A firm that rents out camera drones needs a folding quadcopter frame kit. Customers pack the craft in a hurry, set it down hard and lift it by whatever is nearest, and the counter staff repair it between bookings. The firm fits its own motors, running up to 10,000 rpm, with its own boards, battery and leads. It flies outdoors in dry weather, at -5 to 40 °C.

The maker is a small model-aircraft supplier with printers, saws, a router, lathe, mill, laser and press brake. It buys in moulding, casting, extrusion, plating and standard hardware.

| Need | Target or limit |
|---|---|
| Output; making cost | 150 kits a year; about 60 euro |
| Motor axes, diagonally; propellers | 383 mm; 9 inch |
| Gap between propeller tips | at least 35 mm |
| Bare frame | at most 420 g |
| Folded, propellers off | within 460 x 180 x 160 mm |
| Opening or folding an arm | by hand, at most 20 N at the motor; no tools or loose parts; stays where left |
| Thrust | 10 N a motor, with a factor of 1.5 |
| Payload; with battery | 0.25 kg; 7 N |
| Landing | 1.3 kg at 3 g on one foot |
| Handling | 100 N down on top; 50 N sideways at a motor, against the end of the arm's travel |
| Free height under the body | at least 50 mm |
| Motors | 28 mm across; four M3 holes, on 16 to 25 mm circles |
| Boards | 20 x 20 mm M3 pattern |
| Satellite receiver | round, 54 mm, clear view of the sky |
| Battery; strap | 45 mm wide; 20 mm |
| Motor leads | three a motor, with 5 mm plugs, protected |
| Replacing an arm | 20 minutes, hand tools |

**Design reasoning**

**What the frame must bear**

The motors stand 191.5 mm from the centre. In an equal cross, neighbours are 383/√2 = 271 mm apart, which leaves 42 mm between 228.6 mm propellers. A cross stretched either way would narrow one of those gaps, so the arms stand at 90°.

The sideways hand load governs the arms: 50 N is five times the thrust. One foot must take 1.3 × 9.81 × 3 = 38 N.

**Which way the arms fold**

| Option | Size when folded | Verdict |
|---|---|---|
| Arms drop down | mount ends about 190 mm below the hinges | exceeds the 160 mm height |
| All turn the same way by 90°, pivots 68 mm out | 293 mm square | exceeds the 180 mm width |
| Two fold forward and two aft, pivots 25 mm out | 414 x 160 mm | fits |

In the third layout each arm turns 45° about an upright post, until the pair lies parallel. The arm axes are then 25 × √2 = 35.4 mm apart. That passes 31 mm wide motor mounts with 4.4 mm to spare, and 28 mm motors with 7.4 mm. Pivots at 20 mm would give only 28.3 mm, and the mounts would collide.

The arms run between two 2 mm plates, 22 mm apart and tied by standoffs and posts. Two round standoffs also limit the fold: an arm folded alone stops at 62.8°.

**Holding an arm open, and folded**

A locking pin can be lost. A detent in the 19 mm hub would need 1.5 N m / 9.5 mm = 158 N. A snap clip 44 mm from the pivot needs 34 N for the same torque, so the clip wins.

The clip's lips reach past the centre of the 16 mm tube, with 15.5 mm between their noses and 15.2 mm at the mouth. I estimate 11 N at the motor to release it, still to be tested. Its closed back is the stop in the open position. A knock in the folding direction therefore frees the arm before it reaches the 50 N handling load.

Folded, the arm is held by friction. Two disc springs press the sleeve's brake ring on the bottom plate with 145 N. At a friction of 0.3 and a mean radius of 7.5 mm that gives 0.33 N m, and rubbing at the springs adds a little. An arm with its motor needs 0.18 N m when the craft is carried on its side. The springs also take up vertical play.

**Arms that carry the leads**

A flat strip 16 x 3 mm has the same section area as a 16 x 14 mm tube but about 1/37 of its stiffness in lifting. The tube also shelters the leads.

- At the fold stop, 50 N acts 146.5 mm beyond the sleeve: 50 × 146.5 / 166 mm³ = 44 MPa. Phenolic tube typically bears about 100 MPa.
- At 15 N of thrust, the stress beside the clip is 15 × 117.5 / 166 = 11 MPa.

Carbon-epoxy would be roughly eight times stiffer, but the 60 euro aim decides for phenolic laminate. Laminate also insulates the boards. Aluminium tubes would add about 45 g, more than the mass margin of 18 g, and stay bent after a knock.

The price is flexibility. With 7 GPa, 10 N lifts the motor by 10 × 122.5² × 166.5 / (3 × 7000 × 1331) = 0.9 mm. With about 0.1 kg at the tip, that puts the first bending near 53 Hz, or 3,200 rpm. The motors run through that speed, and carbon-epoxy would only raise it to about 9,000 rpm. This stays open: the firm must give its hover speed, and the tube must change if the two lie close.

**Motor mounts that can be levelled**

Two motor plates sandwich two split aluminium clamps on the tube. Once levelled, four M2.5 screws lock the mount. At 0.15 N m each clamp closes with about 600 N. Over two clamps of two halves, at a friction of 0.2, that holds 4 × 600 × 0.2 × 8 mm = 3.8 N m.

Slots take motor holes on 16 to 25 mm circles. The tube hides the motor screws from below, so a motor is screwed to its plate before the mount is closed.

**Body, legs and canopy**

The legs lift the plate to 64 mm and set the feet about 200 mm apart diagonally. Their roots leave a 50 mm passage for the battery. Under it the screws are countersunk, and two slots take the strap.

The pivots fill the bay, so the boards go on the top plate under a canopy. The 20 mm pattern fits between the pivots; a 30.5 mm pattern would run into their screws. The canopy's roof has a 55 mm recess for the receiver.

**Making 150 kits**

A 3,000 euro mould would add 20 euro to each kit in the first year, a third of the cost aim. The PETG and ASA pieces are therefore printed.

| Pieces | Material | Process | What it asks of the shape |
|---|---|---|---|
| Two centre plates, eight motor plates | phenolic laminate, 2 mm | drilled and routed | flat, with rounded inside corners |
| Four arm tubes | phenolic laminate | sawn, drilled | constant section |
| 16 clamp halves | aluminium 6061-T6 | routed from 5 mm plate, drilled, anodised | one profile |
| Four root sleeves, four clips | PETG | printed; sleeve bores drilled | layers round the tube, and along the lips |
| Canopy, four legs | ASA | printed | a flat base or flank |

Bought parts are standoffs, posts, disc springs, inserts, press nuts, nuts, metric screws and braided sleeving.

**Lead path**

The leads enter at the open tube tip, leave through ports in the sleeve's sides and rise through two 27 x 8 mm slots. They need slack for the fold. The tube leaves them bare at its tip and at the sleeve, so the box holds a length of braided sleeving for each of the twelve leads. The firm draws it over them before threading them in. The receiver's lead runs down a groove in the canopy.

**Assembly and repair**

1. Screw the clips, legs, standoffs and posts to the bottom plate. The countersunk screws are bonded into the round posts, so a key from below can hold a post later.
2. Glue each tube into its sleeve and build the motor mount on it.
3. Lower each arm onto its post part-folded, then swing it into its clip.
4. Add the springs, the top plate with ten screws, and the canopy with eight.

Every screw gets liquid threadlocker. For the canopy and legs a small drop goes into the insert or nut, not on the screw, because it can craze ASA. Changing an arm means undoing those eighteen screws: the cost of pivots held at both ends. The leg nuts sit in the bay and are awkward to reach once the top plate is on.

**Check against the brief**

| Target | Verdict |
|---|---|
| 150 kits a year | not shown: no piece needs a mould, but the hours for 13 printed pieces a kit have to be worked out |
| 60 euro | not costed, and to be priced before release; served by phenolic laminate, printing and standard hardware |
| 383 mm, 9 inch; tip gap | met; 42 mm |
| 420 g | budget 335 g; the pieces add up to about 402 g with the canopy and legs solid; to be weighed |
| Folded size | met: 414 x 160 x 138 mm |
| Opening force; staying folded | about 11 N, and 0.33 against 0.18 N m, by estimate; to be tested |
| No tools or loose parts | met: post and clip stay on the frame |
| Thrust | tube 11 MPa at 15 N; clip and vibration to be tested |
| Payload and battery, 7 N | to be tested with the strap |
| Landing | leg about 4 MPa if solid; to be tested as printed, and above 1.3 kg, since frame, motors, battery and payload come to about 1.4 kg |
| 100 N on top | to be tested |
| Lifting by the nearest part | not shown: the craft's 14 N can pull an arm from its 11 N clip; as customers grip whatever is nearest, a firmer clip, above 14 N but within the 20 N allowed, is to be worked out and tested |
| 50 N sideways | tube 44 MPa; sleeve, clip and stops to be tested |
| Height under the body | met: 61.5 mm below the clips' screw heads, between the legs |
| Motor, board, receiver, battery and strap fits | met: 16 to 25 mm slots, 20 mm pattern, 55 mm recess for 54 mm, 50 mm passage for 45 mm, 23 mm slots for the 20 mm strap |
| Protected leads | met along the arm; at the tip and the sleeve, braided sleeving from the box covers them; its passage through the ports and its wear in folding are to be tested |
| -5 to 40 °C | met by the canopy and legs: full sun warms dark plastic by some 20 to 30 °C, to 60 to 70 °C on a 40 °C day, and ASA softens near 100 °C; clip grip and sleeves when warm to be tested, as PETG softens near 80 °C |
| Arm change in 20 minutes | to be tested, with a spare arm glued beforehand |

The clip depends on print accuracy: 0.2 mm too wide at each lip roughly halves its hold, by estimate to 0.8 N m against 0.35 N m in flight. PLA would soften at about 55 to 60 °C, and hurried customers will leave the craft in a hot closed car whatever they are told. The canopy and legs are therefore printed in ASA, which softens near 100 °C. It warps and shrinks more in printing, so these pieces are scaled to suit and printed with a brim, under a closed hood; their fit is to be checked on the first prints. The craft must still be kept out of such a car, since the PETG clips may lose grip there. As some will be left in one, the counter staff pull each arm toward its fold before a booking, and a craft whose arm leaves its clip more easily than from a new one doesn't fly until the clip is changed. A customer may also fly straight from the car, before any such check, so this hazard stays open: the clips need a more heat-resistant plastic before release.

The model below shows neither leads nor sleeving. The sleeving must be tried in the ports before the kit's release.

design.py (build123d, millimetres) builds the pieces and their assembly, and ends with product, the parts list, where each made piece names the folder of its shop programs. Its other words: bodies: what moves as one, the first standing still; joins: how the copies of a body hold; joints: a tree, each at 0 in the pose drawn; flexible: thin and springy; stops: copies that meet at the end of a range; order: each copy with the way it comes from, and how far; show: about six seconds of the product at work; bends: pressed aside as the other moves; carries: the load of its use; yearly: how many are made in a year; spec: the ratings, loads, sizes and flows of such a product; tools: tool points with their payload.

FILE: design.py
"""Folding quadcopter frame kit, 383 mm, for 9 inch propellers. Sold bare: no motors, boards or cables."""
import math

from build123d import *


# Layout. On each arm r runs outward, and t sideways toward the closed back of its clip.
WHEELBASE = 383
MOTOR_R = WHEELBASE / 2
ARM_Z = 77
ARMS = {"right": (0, 1), "far": (90, -1), "left": (180, 1), "near": (270, -1)}  # heading, and the hand of t
PIVOT_R = 25  # each arm folds about an upright post here
FOLDED = 45  # both arms of a pair lie side by side

# Fasteners
M25, M25_CLEAR, M25_PITCH = 2.5, 2.7, 0.45
M3, M3_CLEAR, M3_PITCH = 3, 3.2, 0.5
INSERT_L, INSERT_KNURL_D = 4, 3.9  # heat-set insert M2.5
INSERT_HOLE_D, INSERT_HOLE_DEPTH = INSERT_KNURL_D - 0.4, INSERT_L + 1  # 0.2 a side melts and fills the knurl
SHORT_SCREW_L, CANOPY_SCREW_L, BELLY_SCREW_L, LEG_SCREW_L = 6, 8, 8, 10
MOUNT_SCREW_L = 28
CAP_HEAD_M25 = (4.5, 2)  # ISO 4762: diameter, key
BUTTON_HEAD_M25, BUTTON_HEAD_M3 = (4.7, 1.4, 1.5), (5.7, 1.65, 2)  # ISO 7380: diameter, height, key
SUNK_HEAD_D, SUNK_HEAD_KEY = 6, 2  # DIN 7991 M3: flush, so that the battery lies on a flat belly
HEX_NUT_M25 = (5, 2)  # ISO 4032: across flats, height
TIP_CHAMFER = 0.3
NUT_SHANK_D, NUT_SHANK_L, NUT_FLANGE_D, NUT_FLANGE_T = 4, 1.8, 5.5, 1  # press nut M2.5; its knurl, 4.2 across, cuts into the hole

# Centre plates
BAY = 22
SHEET_T = 2  # all ten plates
BAY_FLOOR, BAY_ROOF = ARM_Z - BAY / 2, ARM_Z + BAY / 2
DECK_Z, BELLY_Z = BAY_ROOF + SHEET_T, BAY_FLOOR - SHEET_T
LOBE_T = 6.5  # lobes, legs and pillars are centred this far beside the arms
PLATE_OUTLINE = [(45.5, -8, 15), (75, -8, 3), (75, 21, 3), (42, 21, 15)]  # one lobe: r, t, corner radius
CABLE_SLOT_L, CABLE_SLOT_W, CABLE_SLOT_AT, CABLE_SLOT_CORNER = 27, 8, 22, 2.5
STRAP_SLOT_L, STRAP_SLOT_W, STRAP_SLOT_AT = 23, 3, 10  # for a 20 mm battery strap; a driver reaches the stack's screws through their ends
STACK_PITCH = 20  # 20 x 20 M3 pattern for flight controller and speed controller, square to the line of flight
SIDE_STANDOFF = (36, 22.5)  # r, t
STOP_AT, STOP_D = 22.5, 5  # x and y, and diameter, of the round standoff that ends the fold of the arm on either side of it
STANDOFF_AF = 5
STANDOFF_THREAD = 7

# Pivot
POST_D, POST_BORE, POST_EDGE = 6, 6.1, 0.2  # a round spacer, and the sleeve's drilled bore that turns on it
# Two disc springs, DIN 2093 C 12.5, stand tip to tip on the post. Each is pressed in by 0.3, and they put 145 N on the sleeve's
# brake ring: about 0.4 N m, which keeps a folded arm where it is left against the 0.18 N m that it weighs with its motor.
DISC_OD, DISC_ID, DISC_T, DISC_FREE_H = 12.5, 6.2, 0.35, 0.8

# Arm tube
TUBE_D, TUBE_WALL = 16, 1
TUBE_START = 32  # ahead of the post, so that the bore is free
TUBE_MOUTH = 0.3  # both mouths are eased for the motor leads
TIP_HOLE_D, TIP_HOLE_R, TIP_HOLE_ANGLE = 2.5, 195, 45  # small hole in one wall, inside the motor mount

# Root sleeve
SLEEVE_W, SLEEVE_CORNER, SLEEVE_END = 20, 3, 45
GLUE_PORT_D, GLUE_PORT_R = 3, 36.5  # epoxy goes in at one side and shows at the other
SLEEVE_PLAY, SLEEVE_SEAT_L = 0.3, 2.6  # the bond line, and the cone that centres and stops the tube
HUB_D = 19  # round about the post, and so clear of the battery strap at every angle
CROWN_D, CROWN_H = 15, 2.5  # seat of the disc springs, stepped in for the heads of the stack's screws
BRAKE_OD, BRAKE_ID, BRAKE_RELIEF = 17, 13, 0.4  # ring that rubs on the bottom plate
PORT_H, PORT_CORNER, PROW_R = 11, 2.5, 4.2  # a port in each side passes the motor leads with their 5 mm plugs; a prow keeps them off the post
LEAD_IN = 0.4
# An arm folded alone lays its sleeve's side on the stop standoff.
FOLD_STOP = round(math.degrees(math.atan2(STOP_AT, STOP_AT - PIVOT_R) - math.asin((SLEEVE_W + STOP_D) / 2 / math.hypot(STOP_AT, STOP_AT - PIVOT_R))), 1)

# Arm clip. Each lip springs 0.25 at its nose and 0.4 at the mouth to pass the tube; it takes about 11 N at the motor to leave the clip.
CLIP_R, CLIP_W, CLIP_BACK, CLIP_CORNER = 69, 10, 21, 2
CLIP_SCREWS_T = (9, 17)
CLIP_WAIST_T, CLIP_WAIST_H = 12.5, 8
CLIP_THROAT, CLIP_NOSE_T = 15.5, -1.3  # the noses press 0.15 on the seated tube
CLIP_MOUTH, CLIP_MOUTH_T = 15.2, -6.5  # the narrowest place lies far out, where the lips give most
CLIP_TIP_T, CLIP_TIP_H = -8, 8  # the end of the lips' lead-ins
CLIP_ROOT_T, CLIP_RELIEF = 6, 1.2  # each lip stands free of its plate from its root on, and by this much at its tip

# Motor mount
MOUNT_L, MOUNT_W, MOUNT_CORNER = 46, 31, 3
MOUNT_PITCH_L, MOUNT_PITCH_W = 37.5, 22
WAIST_W, WAIST_FLAT, WAIST_MOUTH, WAIST_CORNER = 22.5, 8, 18, 3
SHAFT_RELIEF_D = 9.5
MOTOR_CIRCLES = (16, 25)  # motor face: M3 slots for the 16 x 19 and the 19 x 25 pattern
WINDOW_FROM, WINDOW_TO, WINDOW_W, WINDOW_CORNERS = 10, 17.5, 11, (4.5, 2)
CLAMP_W, CLAMP_H, CLAMP_T, CLAMP_GAP, CLAMP_CHAMFER = 27, 22, 5, 0.5, 0.3
TUBE_END = MOTOR_R + MOUNT_PITCH_L / 2 + CLAMP_T / 2

# Canopy: outlines of one pillar as r, t, corner radius
CANOPY_H, CANOPY_BEVEL_W, CANOPY_BEVEL_H = 48, 3, 2
CANOPY_FOOT = [(45, -7.8, 14), (64, -7.5, 5.5), (64, 19.5, 5.5), (41, 20.5, 14)]
CANOPY_ROOF = [(41.5, -8, 10), (49.5, -6.5, 5), (49.5, 17.5, 5), (36, 21.5, 14)]
ROOM_FOOT = [(43, -4.5, 12), (59, -3.5, 4), (59, 15.5, 4), (39.5, 17, 12)]
ROOM_ROOF = [(40.5, -4.5, 12), (49, -3, 4), (49, 14, 4), (35, 18, 12)]
RECESS_D, RECESS_DEPTH, RECESS_FLOOR = 55, 8, 2.4  # seat for a round satellite receiver
NOTCH_W, NOTCH_FLAT_TO, NOTCH_SLOPE = 9.5, 31, 33
ARCH_H, ARCH_CORNER, ARCH_EDGE, SIDE_ARCH_W, END_ARCH_W = 27, 14, 1.2, 51, 64
SOLE_OUTLINE, SOLE_T = [(52, -8, 7), *PLATE_OUTLINE[1:3], (54, 21, 3)], 1.5  # the flat foot of each pillar, under the clip's screws

# Leg: r and z of its two arcs, from the root to the foot
LEG_OUTER = [(63, BELLY_Z), (87.5, 35.5), (102, 0)]
LEG_INNER = [(43.5, 59.5), (76, 37.5), (98.5, 0)]
LEG_ROOT_W, LEG_FOOT_W, LEG_EDGE = 29, 9, 0.8
LEG_SCREW_R, LEG_SCREW_PITCH = 52, 18
LEG_GRIP, LEG_COUNTERBORE_D = 5.5, 5.2  # the screws come from below, through the root
LEG_LEAN = Rot(-math.degrees(math.atan((LEG_ROOT_W - LEG_FOOT_W) / 2 / BELLY_Z)), 0, 0)  # lays one flank on the printer's bed

UP = (Align.CENTER, Align.CENTER, Align.MIN)
DOWN = (Align.CENTER, Align.CENTER, Align.MAX)


def spot(arm, r, t):
    """x and y of a place on one arm."""
    heading, hand = ARMS[arm]
    place = Vector(r, hand * t).rotate(Axis.Z, heading)
    return round(place.X, 6), round(place.Y, 6)


def spots(r, *ts):
    return [spot(arm, r, t) for arm in ARMS for t in ts]


PIVOTS = spots(PIVOT_R, 0)
STANDOFFS = spots(*SIDE_STANDOFF)
STOPS = [(STOP_AT, -STOP_AT), (-STOP_AT, STOP_AT)]
CLIP_SCREWS = spots(CLIP_R, *CLIP_SCREWS_T)
LEG_SCREWS = spots(LEG_SCREW_R, LOBE_T - LEG_SCREW_PITCH / 2, LOBE_T + LEG_SCREW_PITCH / 2)
STACK_SCREWS = spots(STACK_PITCH / math.sqrt(2), 0)
MOUNT_SCREWS = [(x * MOUNT_PITCH_L / 2, y * MOUNT_PITCH_W / 2) for x in (-1, 1) for y in (-1, 1)]


def rounded_polygon(corners):
    """A sketch through corners (x, y, radius), given anticlockwise."""
    with BuildSketch(mode=Mode.PRIVATE) as shape:
        Polygon(*[corner[:2] for corner in corners], align=None)
        for x, y, radius in corners:
            if radius:
                fillet(shape.vertices().sort_by_distance((x, y, 0))[0], radius)
    return shape.sketch


def on_arm(arm, lobe):
    """The corners of an outline in r and t, laid on one arm."""
    return [(*spot(arm, r, t), radius) for r, t, radius in lobe[::ARMS[arm][1]]]


def four_lobes(lobe):
    """The outline of one lobe, repeated on every arm."""
    return rounded_polygon([corner for arm in ARMS for corner in on_arm(arm, lobe)])


def centre_plate(m3_holes, m25_holes, slot, slot_at, slot_turn):
    with BuildSketch(mode=Mode.PRIVATE) as plate:
        add(four_lobes(PLATE_OUTLINE))
        with Locations(*m3_holes):
            Circle(M3_CLEAR / 2, mode=Mode.SUBTRACT)
        with Locations(*m25_holes):
            Circle(M25_CLEAR / 2, mode=Mode.SUBTRACT)
        with PolarLocations(slot_at, 2, start_angle=slot_turn):
            add(slot, rotation=90, mode=Mode.SUBTRACT)
    return plate.sketch


def make_top_plate():
    slot = RectangleRounded(CABLE_SLOT_L, CABLE_SLOT_W, CABLE_SLOT_CORNER)
    outline = centre_plate(PIVOTS + STOPS + STANDOFFS + STACK_SCREWS, CLIP_SCREWS, slot, CABLE_SLOT_AT, -45)
    with BuildPart() as plate:
        extrude(outline, amount=SHEET_T)
    return plate.part


def make_bottom_plate():
    """Belly upward."""
    slot = SlotOverall(STRAP_SLOT_L, STRAP_SLOT_W)
    outline = centre_plate(STANDOFFS, CLIP_SCREWS + LEG_SCREWS, slot, STRAP_SLOT_AT, 45)
    with BuildPart() as plate:
        extrude(outline, amount=SHEET_T)
        with Locations(*[(x, y, SHEET_T) for x, y in PIVOTS + STOPS]):
            CounterSinkHole(M3_CLEAR / 2, SUNK_HEAD_D / 2, counter_sink_angle=90)
    return plate.part


def motor_plate(corner_hole_d):
    side = [(MOUNT_L / 2, MOUNT_W / 2, MOUNT_CORNER), (WAIST_MOUTH / 2, MOUNT_W / 2, WAIST_CORNER), (WAIST_FLAT / 2, WAIST_W / 2, WAIST_CORNER)]
    side += [(-x, y, radius) for x, y, radius in side[::-1]]
    inner, outer = WINDOW_CORNERS
    window = rounded_polygon([(WINDOW_FROM, -WINDOW_W / 2, inner), (WINDOW_TO, -WINDOW_W / 2, outer), (WINDOW_TO, WINDOW_W / 2, outer), (WINDOW_FROM, WINDOW_W / 2, inner)])
    with BuildPart() as plate:
        with BuildSketch():
            add(rounded_polygon(side + [(-x, -y, radius) for x, y, radius in side]))
            Circle(SHAFT_RELIEF_D / 2, mode=Mode.SUBTRACT)
            with PolarLocations(sum(MOTOR_CIRCLES) / 4, 4, start_angle=45):
                SlotCenterToCenter((MOTOR_CIRCLES[1] - MOTOR_CIRCLES[0]) / 2, M3_CLEAR, mode=Mode.SUBTRACT)
            with PolarLocations(0, 2):
                add(window, mode=Mode.SUBTRACT)
            with Locations(*MOUNT_SCREWS):
                Circle(corner_hole_d / 2, mode=Mode.SUBTRACT)
        extrude(amount=SHEET_T)
    return plate.part


def make_upper_motor_plate():
    return motor_plate(M25_CLEAR)


def make_lower_motor_plate():
    return motor_plate(NUT_SHANK_D)


def make_tip_clamp():
    """One half; the tube's axis is x, and the chamfered face is the outer one."""
    with BuildPart() as clamp:
        with BuildSketch(Plane.YZ):
            with Locations((0, CLAMP_GAP / 2)):
                Rectangle(CLAMP_W, (CLAMP_H - CLAMP_GAP) / 2, align=(Align.CENTER, Align.MIN))
            Circle(TUBE_D / 2, mode=Mode.SUBTRACT)
        extrude(amount=CLAMP_T / 2, both=True)
        chamfer(clamp.faces().sort_by(Axis.X)[-1].edges(), CLAMP_CHAMFER)
        with GridLocations(0, MOUNT_PITCH_W, 1, 2):
            Hole(M25_CLEAR / 2)
    return clamp.part


def make_arm_tube():
    """Along x, with its origin on the pivot."""
    with BuildPart() as tube:
        with BuildSketch(Plane.YZ.offset(TUBE_START - PIVOT_R)):
            Circle(TUBE_D / 2)
            Circle(TUBE_D / 2 - TUBE_WALL, mode=Mode.SUBTRACT)
        extrude(amount=TUBE_END - TUBE_START)
        chamfer(tube.edges().filter_by(GeomType.CIRCLE).group_by(SortBy.RADIUS)[0], TUBE_MOUTH)
        with Locations(Location((TIP_HOLE_R - PIVOT_R, 0, 0), (TIP_HOLE_ANGLE, 0, 0))):
            Cylinder(TIP_HOLE_D / 2, TUBE_D, align=UP, mode=Mode.SUBTRACT)
    return tube.part


def make_root_sleeve():
    """Along x, with its origin on the pivot. It turns on the post by its hub, behind the tube's end."""
    seat, mouth = TUBE_START - PIVOT_R, SLEEVE_END - PIVOT_R
    top, floor, bore = SLEEVE_W / 2, -BAY / 2, (TUBE_D + SLEEVE_PLAY) / 2
    apex = PROW_R * math.sqrt(2)
    ports = rounded_polygon([(seat, -SLEEVE_W, 0), (seat, SLEEVE_W, 0), (apex - SLEEVE_W, SLEEVE_W, 0), (apex, 0, PROW_R), (apex - SLEEVE_W, -SLEEVE_W, 0)])
    with BuildPart() as sleeve:
        with BuildSketch(Plane.YZ):
            RectangleRounded(SLEEVE_W, SLEEVE_W, SLEEVE_CORNER)
        extrude(amount=mouth)
        chamfer(sleeve.edges().group_by(Axis.X)[-1], LEAD_IN)
        # the hub, with the brake ring below and the springs' seat above
        with BuildSketch(Plane.XZ):
            Polygon((0, floor + BRAKE_RELIEF), (BRAKE_ID / 2 - BRAKE_RELIEF, floor + BRAKE_RELIEF), (BRAKE_ID / 2, floor), (BRAKE_OD / 2, floor), (HUB_D / 2, -top),
                    (HUB_D / 2, top - CROWN_H), (CROWN_D / 2, top - CROWN_H), (CROWN_D / 2, top), (0, top), align=None)
        revolve(axis=Axis.Z)
        with Locations((0, 0, top), Plane((0, 0, floor + BRAKE_RELIEF), z_dir=(0, 0, -1))):
            CounterSinkHole(POST_BORE / 2, POST_BORE / 2 + LEAD_IN, BAY / 2, 90)
        # the tube's socket
        with BuildSketch():
            Polygon((mouth, 0), (mouth, bore + LEAD_IN), (mouth - LEAD_IN, bore), (seat + SLEEVE_PLAY / 2, bore),
                    (seat - SLEEVE_SEAT_L, TUBE_D / 2 - SLEEVE_SEAT_L), (seat - SLEEVE_SEAT_L, 0), align=None)
        revolve(axis=Axis.X, mode=Mode.SUBTRACT)
        # the leads' ports, one on each side of the prow
        with BuildPart(mode=Mode.SUBTRACT) as room:
            extrude(ports, amount=PORT_H / 2, both=True)
            fillet(room.edges().filter_by(Axis.Y).group_by(Axis.X)[-1], PORT_CORNER)
        with Locations(Plane.XZ.shift_origin((GLUE_PORT_R - PIVOT_R, 0, 0))):
            Hole(GLUE_PORT_D / 2)
    return sleeve.part


def make_arm_clip():
    """The tube's axis is x, and the mouth opens toward -y. Turned over, it serves the other hand."""
    seat, nose, mouth = TUBE_D / 2, (CLIP_NOSE_T, CLIP_THROAT / 2), (CLIP_MOUTH_T, CLIP_MOUTH / 2)
    with BuildPart() as clip:
        with BuildSketch(Plane.YZ):
            with BuildLine():
                RadiusArc((seat, 0), (0, seat), -seat)
                TangentArc((0, seat), nose, tangent=(-1, 0))
                Polyline(nose, mouth, (CLIP_TIP_T, CLIP_TIP_H), (CLIP_TIP_T, BAY / 2 - CLIP_RELIEF), (CLIP_ROOT_T, BAY / 2), (CLIP_BACK, BAY / 2), (CLIP_BACK, 0), (seat, 0))
            make_face()
            mirror(about=Plane.XZ)
            with Locations((CLIP_BACK, 0)):
                SlotOverall(2 * (CLIP_BACK - CLIP_WAIST_T), CLIP_WAIST_H, mode=Mode.SUBTRACT)
        extrude(amount=CLIP_W / 2, both=True)
        ends = clip.faces().sort_by(Axis.X)
        chamfer(ends[0].edges() + ends[-1].edges(), LEAD_IN)
        with BuildSketch():
            with Locations((0, (CLIP_BACK + CLIP_TIP_T) / 2)):
                RectangleRounded(CLIP_W, CLIP_BACK - CLIP_TIP_T, CLIP_CORNER)
        extrude(amount=BAY, both=True, mode=Mode.INTERSECT)
        for side in (1, -1):
            with Locations(*[Plane((0, t, side * BAY / 2), z_dir=(0, 0, side)) for t in CLIP_SCREWS_T]):
                Hole(INSERT_HOLE_D / 2, INSERT_HOLE_DEPTH)
    return clip.part


def make_canopy():
    """Stands on z = 0."""
    floor = CANOPY_H - RECESS_DEPTH
    side = Plane((0, 0, 0), x_dir=(-1, -1, 0), z_dir=(-1, 1, 0))  # upright, with x toward the cable notch
    end = side.rotated((0, 0, 90))
    run = RECESS_D / 2
    drop = run * math.tan(math.radians(NOTCH_SLOPE))
    with BuildPart() as canopy:
        for z, lobe, inset in ((0, CANOPY_FOOT, 0), (CANOPY_H - CANOPY_BEVEL_H, CANOPY_ROOF, 0), (CANOPY_H, CANOPY_ROOF, CANOPY_BEVEL_W)):
            with BuildSketch(Plane.XY.offset(z)):
                add(four_lobes(lobe))
                if inset:
                    offset(amount=-inset)
        loft(ruled=True)
        # the room for the flight controller
        with BuildPart(mode=Mode.SUBTRACT):
            for z, lobe in ((0, ROOM_FOOT), (floor - RECESS_FLOOR, ROOM_ROOF)):
                with BuildSketch(Plane.XY.offset(z)):
                    add(four_lobes(lobe))
            loft(ruled=True)
            # keeps a floor under the cable notch
            with BuildSketch(side):
                with Locations((NOTCH_FLAT_TO - 2 * RECESS_FLOOR, floor)):
                    Polygon((0, 0), (run, -drop), (run, 0), align=None)
            extrude(amount=NOTCH_W / 2 + RECESS_FLOOR, both=True, mode=Mode.SUBTRACT)
        # four arches
        for plane, width in ((side, END_ARCH_W), (end, SIDE_ARCH_W)):
            with BuildSketch(plane):
                RectangleRounded(width, 2 * ARCH_H, ARCH_CORNER)
            extrude(amount=CLIP_R, both=True, mode=Mode.SUBTRACT)
            fillet([edge for edge in canopy.edges(Select.NEW) if edge.center().Z > 0], ARCH_EDGE)
        # a flat foot under each pillar
        with BuildSketch():
            for arm in ARMS:
                add(rounded_polygon(on_arm(arm, SOLE_OUTLINE)))
            with Locations(*CLIP_SCREWS):
                Circle(M25_CLEAR / 2, mode=Mode.SUBTRACT)
        extrude(amount=SOLE_T)
        # the receiver's recess and its cable notch
        with Locations((0, 0, CANOPY_H)):
            Hole(RECESS_D / 2, RECESS_DEPTH)
        chamfer(canopy.faces().sort_by(Axis.Z)[-1].inner_wires()[0].edges(), LEAD_IN)
        with BuildSketch(side):
            Polygon((0, floor), (NOTCH_FLAT_TO, floor), (NOTCH_FLAT_TO + run, floor - drop), (NOTCH_FLAT_TO + run, CANOPY_H), (0, CANOPY_H), align=None)
        extrude(amount=NOTCH_W / 2, both=True, mode=Mode.SUBTRACT)
    return canopy.part


def make_leg():
    """Reaches out along x from the frame's centre; drawn leaning, with one flank square to y."""
    heel = (LEG_INNER[0][0], BELLY_Z)
    with BuildPart() as leg:
        with BuildSketch(Plane(LEG_LEAN * Plane.XZ.location)):
            with BuildLine():
                ThreePointArc(*LEG_OUTER)
                Line(LEG_OUTER[-1], LEG_INNER[-1])
                ThreePointArc(*LEG_INNER)
                Polyline(LEG_INNER[0], heel, LEG_OUTER[0])
            make_face()
        extrude(amount=LEG_ROOT_W, both=True)
        with BuildSketch(Plane(LEG_LEAN * Plane.YZ.location)):
            Polygon((-LEG_FOOT_W / 2, 0), (LEG_FOOT_W / 2, 0), (LEG_ROOT_W / 2, BELLY_Z), (-LEG_ROOT_W / 2, BELLY_Z), align=None)
        extrude(amount=2 * LEG_OUTER[-1][0], mode=Mode.INTERSECT)
        chamfer([edge for edge in leg.edges() if edge.length > BELLY_Z], LEG_EDGE)
        with Locations(LEG_LEAN * Pos(LEG_SCREW_R, 0, BELLY_Z - LEG_GRIP)):
            with GridLocations(0, LEG_SCREW_PITCH, 1, 2):
                Hole(M25_CLEAR / 2)
                Cylinder(LEG_COUNTERBORE_D / 2, BELLY_Z / 2, align=DOWN, mode=Mode.SUBTRACT)
    return leg.part


# Bought parts

def make_standoff():
    with BuildPart() as standoff:
        Cylinder(0.59 * STANDOFF_AF, BAY, align=UP)
        chamfer(standoff.edges().filter_by(GeomType.CIRCLE), LEAD_IN)
        with BuildSketch():
            RegularPolygon(STANDOFF_AF / 2, 6, major_radius=False)
        extrude(amount=BAY, mode=Mode.INTERSECT)
        with Locations((0, 0, 0), (0, 0, BAY)):
            Hole(M3 / 2, STANDOFF_THREAD)
    return standoff.part


def round_standoff(d):
    with BuildPart() as standoff:
        Cylinder(d / 2, BAY, align=UP)
        chamfer(standoff.edges().filter_by(GeomType.CIRCLE), POST_EDGE)
        with Locations((0, 0, 0), (0, 0, BAY)):
            Hole(M3 / 2, STANDOFF_THREAD)
    return standoff.part


def make_pivot_post():
    return round_standoff(POST_D)


def make_stop_standoff():
    return round_standoff(STOP_D)


def cap_screw(d, length, head_d, key):
    """ISO 4762"""
    with BuildPart() as screw:
        Cylinder(head_d / 2, d, align=UP)
        chamfer(screw.edges().sort_by(Axis.Z)[-1], d / 10)
        Cylinder(d / 2, length, align=DOWN)
        chamfer(screw.edges().sort_by(Axis.Z)[0], TIP_CHAMFER)
        with BuildSketch(Plane.XY.offset(d)):
            RegularPolygon(key / 2, 6, major_radius=False)
        extrude(amount=-0.55 * d, mode=Mode.SUBTRACT)
    return screw.part


def button_screw(d, length, head_d, head_h, key):
    """ISO 7380"""
    rim = (head_d / 2, 0.15 * head_h)
    with BuildPart() as screw:
        with BuildSketch(Plane.XZ):
            with BuildLine():
                Polyline((0.6 * key, head_h), (0, head_h), (0, -length), (d / 2 - TIP_CHAMFER, -length), (d / 2, TIP_CHAMFER - length), (d / 2, 0), (head_d / 2, 0), rim)
                RadiusArc(rim, (0.6 * key, head_h), -0.6 * head_d)
            make_face()
        revolve(axis=Axis.Z)
        with BuildSketch(Plane.XY.offset(head_h)):
            RegularPolygon(key / 2, 6, major_radius=False)
        extrude(amount=-0.6 * head_h, mode=Mode.SUBTRACT)
    return screw.part


def make_mount_screw():
    return cap_screw(M25, MOUNT_SCREW_L, *CAP_HEAD_M25)


def make_cap_screw():
    return cap_screw(M25, SHORT_SCREW_L, *CAP_HEAD_M25)


def make_canopy_screw():
    return cap_screw(M25, CANOPY_SCREW_L, *CAP_HEAD_M25)


def make_leg_screw():
    return button_screw(M25, LEG_SCREW_L, *BUTTON_HEAD_M25)


def make_plate_screw():
    return button_screw(M3, SHORT_SCREW_L, *BUTTON_HEAD_M3)


def make_belly_screw():
    """DIN 7991"""
    head_h = (SUNK_HEAD_D - M3) / 2
    with BuildPart() as screw:
        Cylinder(M3 / 2, BELLY_SCREW_L, align=DOWN)
        chamfer(screw.edges().sort_by(Axis.Z)[0], TIP_CHAMFER)
        Cone(M3 / 2, SUNK_HEAD_D / 2, head_h, align=DOWN)
        with BuildSketch():
            RegularPolygon(SUNK_HEAD_KEY / 2, 6, major_radius=False)
        extrude(amount=-0.8 * head_h, mode=Mode.SUBTRACT)
    return screw.part


def make_leg_nut():
    """ISO 4032"""
    flats, height = HEX_NUT_M25
    with BuildPart() as nut:
        Cylinder(0.59 * flats, height, align=UP)
        chamfer(nut.edges().filter_by(GeomType.CIRCLE), LEAD_IN)
        with BuildSketch():
            RegularPolygon(flats / 2, 6, major_radius=False)
        extrude(amount=height, mode=Mode.INTERSECT)
        Hole(M25 / 2)
    return nut.part


def make_insert():
    # Drawn as it sits, at the size of its hole: the knurl, 3.9 across, is sunk in the plastic round it
    with BuildPart() as insert:
        Cylinder(INSERT_HOLE_D / 2, INSERT_L, align=DOWN)
        Hole(M25 / 2)
    return insert.part


def make_press_nut():
    with BuildPart() as nut:
        Cylinder(NUT_SHANK_D / 2, NUT_SHANK_L, align=UP)
        Cylinder(NUT_FLANGE_D / 2, NUT_FLANGE_T, align=DOWN)
        Hole(M25 / 2)
    return nut.part


def make_disc_spring():
    """Unloaded, with its small end on z = 0."""
    with BuildPart() as disc:
        with BuildSketch(Plane.XZ):
            Polygon((DISC_ID / 2, 0), (DISC_OD / 2, DISC_FREE_H - DISC_T), (DISC_OD / 2, DISC_FREE_H), (DISC_ID / 2, DISC_T), align=None)
        revolve(axis=Axis.Z)
    return disc.part


# Places
OVER = Rot(180, 0, 0)
DISC_Z = (ARM_Z + SLEEVE_W / 2 + BAY_ROOF) / 2  # midway between sleeve and top plate
ON_ARM = [Rot(0, 0, heading) * Pos(0, 0, ARM_Z) for heading, _ in ARMS.values()]
HANDED = [arm if hand > 0 else arm * OVER for arm, (_, hand) in zip(ON_ARM, ARMS.values())]
AT_SLEEVE = [arm * Pos(PIVOT_R, 0, 0) for arm in ON_ARM]
AT_TUBE = [arm * Pos(PIVOT_R, 0, 0) for arm in HANDED]
AT_MOTOR = [arm * Pos(MOTOR_R, 0, 0) for arm in ON_ARM]
AT_CLIP = [arm * Pos(CLIP_R, 0, 0) for arm in HANDED]
AT_LEG = [Rot(0, 0, heading) * Pos(0, hand * LOBE_T, 0) * LEG_LEAN.inverse() for heading, hand in ARMS.values()]
AT_CLAMP = [motor * Rot(0, 0, end) * Pos(MOUNT_PITCH_L / 2, 0, 0) * half for motor in AT_MOTOR for half in (OVER, Rot(0, 0, 0)) for end in (180, 0)]
AT_CORNER = [motor * Pos(x, y) for motor in AT_MOTOR for x, y in MOUNT_SCREWS]


def from_above(places, z):
    return [Pos(x, y, z) for x, y in places]


def from_below(places, z):
    return [Pos(x, y, z) * OVER for x, y in places]


if __name__ == "__main__":
    tube, sleeve, clip, leg, clamp = make_arm_tube(), make_root_sleeve(), make_arm_clip(), make_leg(), make_tip_clamp()
    upper_plate, lower_plate = make_upper_motor_plate(), make_lower_motor_plate()
    standoff, stop, post, disc = make_standoff(), make_stop_standoff(), make_pivot_post(), make_disc_spring()
    insert, press_nut, leg_nut = make_insert(), make_press_nut(), make_leg_nut()
    mount_screw, cap, canopy_screw = make_mount_screw(), make_cap_screw(), make_canopy_screw()
    leg_screw, plate_screw, belly_screw = make_leg_screw(), make_plate_screw(), make_belly_screw()
    assembly = Compound(children=[
        Location((0, 0, BAY_FLOOR), (180, 0, 90)) * make_bottom_plate(),  # Bottom plate-1
        Location((0, 0, BAY_ROOF)) * make_top_plate(),  # Top plate-1
        Location((0, 0, DECK_Z)) * make_canopy(),  # Canopy-1
        *[place * leg for place in AT_LEG],  # Leg
        *[place * clip for place in AT_CLIP],  # Arm clip
        *[place * Rot(0, 0, -45) * standoff for place in from_above(STANDOFFS, BAY_FLOOR)],  # Standoff
        *[place * stop for place in from_above(STOPS, BAY_FLOOR)],  # Stop standoff
        *[place * post for place in from_above(PIVOTS, BAY_FLOOR)],  # Pivot post
        *[place * sleeve for place in AT_SLEEVE],  # Root sleeve
        *[place * tube for place in AT_TUBE],  # Arm tube
        *[place * disc for place in from_below(PIVOTS, DISC_Z) + from_above(PIVOTS, DISC_Z)],  # Disc spring
        *[place * clamp for place in AT_CLAMP],  # Tip clamp
        *[place * Pos(0, 0, CLAMP_H / 2) * upper_plate for place in AT_MOTOR],  # Upper motor plate
        *[place * Pos(0, 0, -CLAMP_H / 2 - SHEET_T) * lower_plate for place in AT_MOTOR],  # Lower motor plate
        *[place * Pos(0, 0, CLAMP_H / 2 + SHEET_T) * mount_screw for place in AT_CORNER],  # Mount screw
        *[place * Pos(0, 0, -CLAMP_H / 2 - SHEET_T) * press_nut for place in AT_CORNER],  # Mount nut
        *[place * insert for place in from_above(CLIP_SCREWS, BAY_ROOF) + from_below(CLIP_SCREWS, BAY_FLOOR)],  # Clip insert
        *[place * cap for place in from_below(CLIP_SCREWS, BELLY_Z)],  # Clip cap screw
        *[place * canopy_screw for place in from_above(CLIP_SCREWS, DECK_Z + SOLE_T)],  # Canopy screw
        *[place * leg_screw for place in from_below(LEG_SCREWS, BELLY_Z - LEG_GRIP)],  # Leg screw
        *[place * leg_nut for place in from_above(LEG_SCREWS, BAY_FLOOR)],  # Leg nut
        *[place * plate_screw for place in from_above(STANDOFFS + STOPS + PIVOTS, DECK_Z) + from_below(STANDOFFS, BELLY_Z)],  # Plate screw
        *[place * belly_screw for place in from_below(STOPS + PIVOTS, BELLY_Z)],  # Belly screw
    ])


def copies(piece, first, last=None):
    return [f"{piece}-{n}" for n in range(first, (last or first) + 1)]


def share(piece, k, count):
    """The copies of a piece that belong to arm k, which has count of them."""
    return copies(piece, count * k + 1, count * (k + 1))


def toward(arm, r, t):
    return [*spot(arm, r, t), 0]


def put(names, side, travel):
    return {"put": names, "from": side, "travel": travel}


def female(d, pitch, z0, z1):
    return {"male": False, "d": d, "pitch": pitch, "from": [0, 0, z0], "to": [0, 0, z1]}


ABOVE, BELOW = [0, 0, 1], [0, 0, -1]
bodies, joins, joints, stops, bends = {"frame": []}, [], [], [], []
clip_steps, leg_steps, arm_steps = [], [], []
for k, (arm, (_, hand)) in enumerate(ARMS.items()):
    tube_k, sleeve_k, clip_k, leg_k, upper_k, lower_k = (
        f"{piece}-{k + 1}" for piece in ("Arm tube", "Root sleeve", "Arm clip", "Leg", "Upper motor plate", "Lower motor plate"))
    halves, screws, nuts = share("Tip clamp", k, 4), share("Mount screw", k, 4), share("Mount nut", k, 4)
    top_inserts, low_inserts = share("Clip insert", k, 2), share("Clip insert", k + 4, 2)
    bodies[f"{arm} arm"] = [tube_k, sleeve_k, upper_k, lower_k, *halves, *screws, *nuts]
    # At 0.15 N m on the free-running mount screws each split clamp closes with 600 N, and the two hold the mount on its tube with about 4 N m;
    joins += [[sleeve_k, tube_k, "glue"], *[[name, lower_k, "press"] for name in nuts]]
    # The inserts are melted into holes 0.4 under their knurl.
    joins += [[name, clip_k, "press"] for name in top_inserts + low_inserts]
    hinge = {"at": [*PIVOTS[k], ARM_Z], "axis": [0, 0, -hand]}
    joints.append({"name": f"{arm} fold", "type": "hinge", "on": "frame", "moves": f"{arm} arm", **hinge, "range": [0, FOLD_STOP], "holds_by": [clip_k, tube_k]})
    stops += [{"joint": f"{arm} fold", "at": 0, "between": [tube_k, clip_k]},
              {"joint": f"{arm} fold", "at": FOLD_STOP, "between": [sleeve_k, "Stop standoff-1" if arm in ("right", "near") else "Stop standoff-2"]}]
    bends.append([clip_k, tube_k])
    clip_steps += [{"group": f"{arm} clip", "steps": [{"put": [clip_k]}, put(top_inserts, ABOVE, 10), put(low_inserts, BELOW, 10)]},
                   put([f"@{arm} clip"], ABOVE, 30), put(share("Clip cap screw", k, 2), BELOW, 15)]
    leg_steps += [put([leg_k], BELOW, 30), put(share("Leg screw", k, 2), BELOW, 30), put(share("Leg nut", k, 2), ABOVE, 15)]
    # Each arm is lowered onto its post half folded, and swung into its clip.
    arm_steps += [{"group": f"{arm} tube", "steps": [{"put": [tube_k]}, put([sleeve_k], toward(arm, -1, 0), 35)]},
                  {"group": f"{arm} arm", "steps": [{"put": [lower_k]}, put(nuts, BELOW, 10), put(halves[:2], ABOVE, 20), put([f"@{arm} tube"], ABOVE, 25),
                                                    put(halves[2:], ABOVE, 20), put([upper_k], ABOVE, 15), put(screws, ABOVE, 35)]},
                  {**put([f"@{arm} arm"], ABOVE, 40), "turn": {**hinge, "angle": 30}}]

# The belly screws are bonded into their posts for good, so that a key in their sockets holds the round posts while the upper screws are worked.
post_steps = [put(copies("Standoff", 1, 4) + copies("Stop standoff", 1, 2) + copies("Pivot post", 1, 4), ABOVE, 15),
              put(copies("Plate screw", 11, 14) + copies("Belly screw", 1, 6), BELOW, 15)]
deck_steps = [put(copies("Disc spring", 1, 4), ABOVE, 10), put(copies("Disc spring", 5, 8), ABOVE, 10), put(["Top plate-1"], ABOVE, 20),
              put(copies("Plate screw", 1, 10), ABOVE, 15), put(["Canopy-1"], ABOVE, 30), put(copies("Canopy screw", 1, 8), ABOVE, 15)]

LAMINATE = "phenolic laminate"
CARBON = "#2b2d2f plastic"
BLACK_STEEL = "black zinc plate"
RED = "#d8403c plastic"
BOTH_ENDS = [female(M3, M3_PITCH, 0, STANDOFF_THREAD), female(M3, M3_PITCH, BAY, BAY - STANDOFF_THREAD)]

# The kit has no supply, drives or cables. The buyer's motor leads run in the open tubes, out of the sleeves' side
# ports and up through the top plate's slots; the receiver's lead leaves by the canopy's notch.
# Braided sleeving for the motor leads comes in the box.
# Against the motors' shaking every screw gets a drop of liquid threadlocker, which adds no drag as it is tightened.
product = {
    "name": "Folding quadcopter frame kit, 383 mm",
    "yearly": 150,
    "pieces": {
        "Bottom plate": {"folder": "bottom_plate", "material": LAMINATE, "finish": CARBON},
        "Top plate": {"folder": "top_plate", "material": LAMINATE, "finish": CARBON},
        "Upper motor plate": {"folder": "upper_motor_plate", "material": LAMINATE, "finish": CARBON},
        "Lower motor plate": {"folder": "lower_motor_plate", "material": LAMINATE, "finish": CARBON},
        "Arm tube": {"folder": "arm_tube", "material": LAMINATE, "finish": CARBON},
        "Tip clamp": {"folder": "tip_clamp", "material": "aluminium 6061-T6", "finish": "black anodised"},
        "Canopy": {"folder": "canopy", "material": "ASA", "finish": "#58595b plastic"},
        "Leg": {"folder": "leg", "material": "ASA", "finish": "#303335 plastic"},
        "Root sleeve": {"folder": "root_sleeve", "material": "PETG", "finish": RED},
        "Arm clip": {"folder": "arm_clip", "material": "PETG", "finish": RED},
        "Standoff": {"bought": f"hexagon standoff M3 x {BAY}, female-female, {STANDOFF_AF} across flats, brass", "material": "brass", "finish": "brass", "grams": 3.2, "threads": BOTH_ENDS},
        "Stop standoff": {"bought": f"round standoff M3 x {BAY}, female-female, outside {STOP_D}, brass", "material": "brass", "finish": "brass", "grams": 2.9, "threads": BOTH_ENDS},
        "Pivot post": {"bought": f"aluminium round spacer M3 x {BAY}, threaded, outside {POST_D}", "material": "aluminium", "finish": "black anodised", "grams": 1.4, "threads": BOTH_ENDS},
        "Disc spring": {"bought": f"disc spring DIN 2093 C, {DISC_OD} x {DISC_ID} x {DISC_T}, 151 N", "material": "spring steel 51CrV4", "finish": "phosphated, dark grey",
                        "grams": 0.25, "flexible": True},
        "Mount screw": {"bought": f"ISO4762 M2.5x{MOUNT_SCREW_L}", "finish": BLACK_STEEL},
        "Mount nut": {"bought": "knurled press nut M2.5 for carbon sheet", "material": "steel", "finish": BLACK_STEEL, "grams": 0.25,
                      "threads": [female(M25, M25_PITCH, NUT_SHANK_L, -NUT_FLANGE_T)]},
        "Clip insert": {"bought": f"INSERT M2.5x{INSERT_L}"},
        "Clip cap screw": {"bought": f"ISO4762 M2.5x{SHORT_SCREW_L}", "finish": BLACK_STEEL},
        "Canopy screw": {"bought": f"ISO4762 M2.5x{CANOPY_SCREW_L}", "finish": BLACK_STEEL},
        "Leg screw": {"bought": f"ISO7380 M2.5x{LEG_SCREW_L}", "finish": BLACK_STEEL},
        "Leg nut": {"bought": "ISO4032 M2.5", "finish": "zinc steel"},
        "Plate screw": {"bought": f"ISO7380 M3x{SHORT_SCREW_L}", "finish": BLACK_STEEL},
        "Belly screw": {"bought": f"countersunk socket screw DIN 7991 M3 x {BELLY_SCREW_L}", "material": "steel", "finish": BLACK_STEEL, "grams": 0.5,
                        "threads": [{"male": True, "d": M3, "pitch": M3_PITCH, "from": [0, 0, (M3 - SUNK_HEAD_D) / 2], "to": [0, 0, -BELLY_SCREW_L]}]},
    },
    "bodies": bodies,
    "joins": joins,
    "joints": joints,
    "stops": stops,
    "bends": bends,
    "order": [{"put": ["Bottom plate-1"]}, *clip_steps, *leg_steps, *post_steps, *arm_steps, *deck_steps],
    "show": [{"move": {"right fold": FOLDED, "near fold": FOLDED}, "seconds": 1.5},
             {"move": {"left fold": FOLDED, "far fold": FOLDED}, "seconds": 1.5},
             {"move": {"right fold": 0, "near fold": 0}, "seconds": 1.5},
             {"move": {"left fold": 0, "far fold": 0}, "seconds": 1.5}],
    "tools": [{"on": "Bottom plate-1", "at": [0, 0, BELLY_Z], "payload_kg": 0.25}],
    "carries": [{"on": ["Bottom plate-1"], "newtons": 7}, *[{"on": [name], "newtons": 0.8} for name in copies("Upper motor plate", 1, 4)]],  # battery and payload; motors
    "spec": {"grams": 335,
             "size": [WHEELBASE + MOUNT_L, WHEELBASE + MOUNT_L, DECK_Z + CANOPY_H],
             "mates": [["Top plate-1", f"holes {STACK_PITCH}"]],
             "loads": [*[{"on": name, "newtons": 10, "way": ABOVE} for name in copies("Upper motor plate", 1, 4)],  # thrust
                       {"on": "Leg-1", "newtons": 38, "way": ABOVE, "at": [*spot("right", (LEG_OUTER[-1][0] + LEG_INNER[-1][0]) / 2, LOBE_T), 0]},  # 1.3 kg landing at 3 g on one foot
                       {"on": "Canopy-1", "newtons": 100, "way": BELOW},  # a hand leaning on it
                       {"joint": "right fold", "newtons": 50}]},  # a hand at the arm's tip, against the stops
}
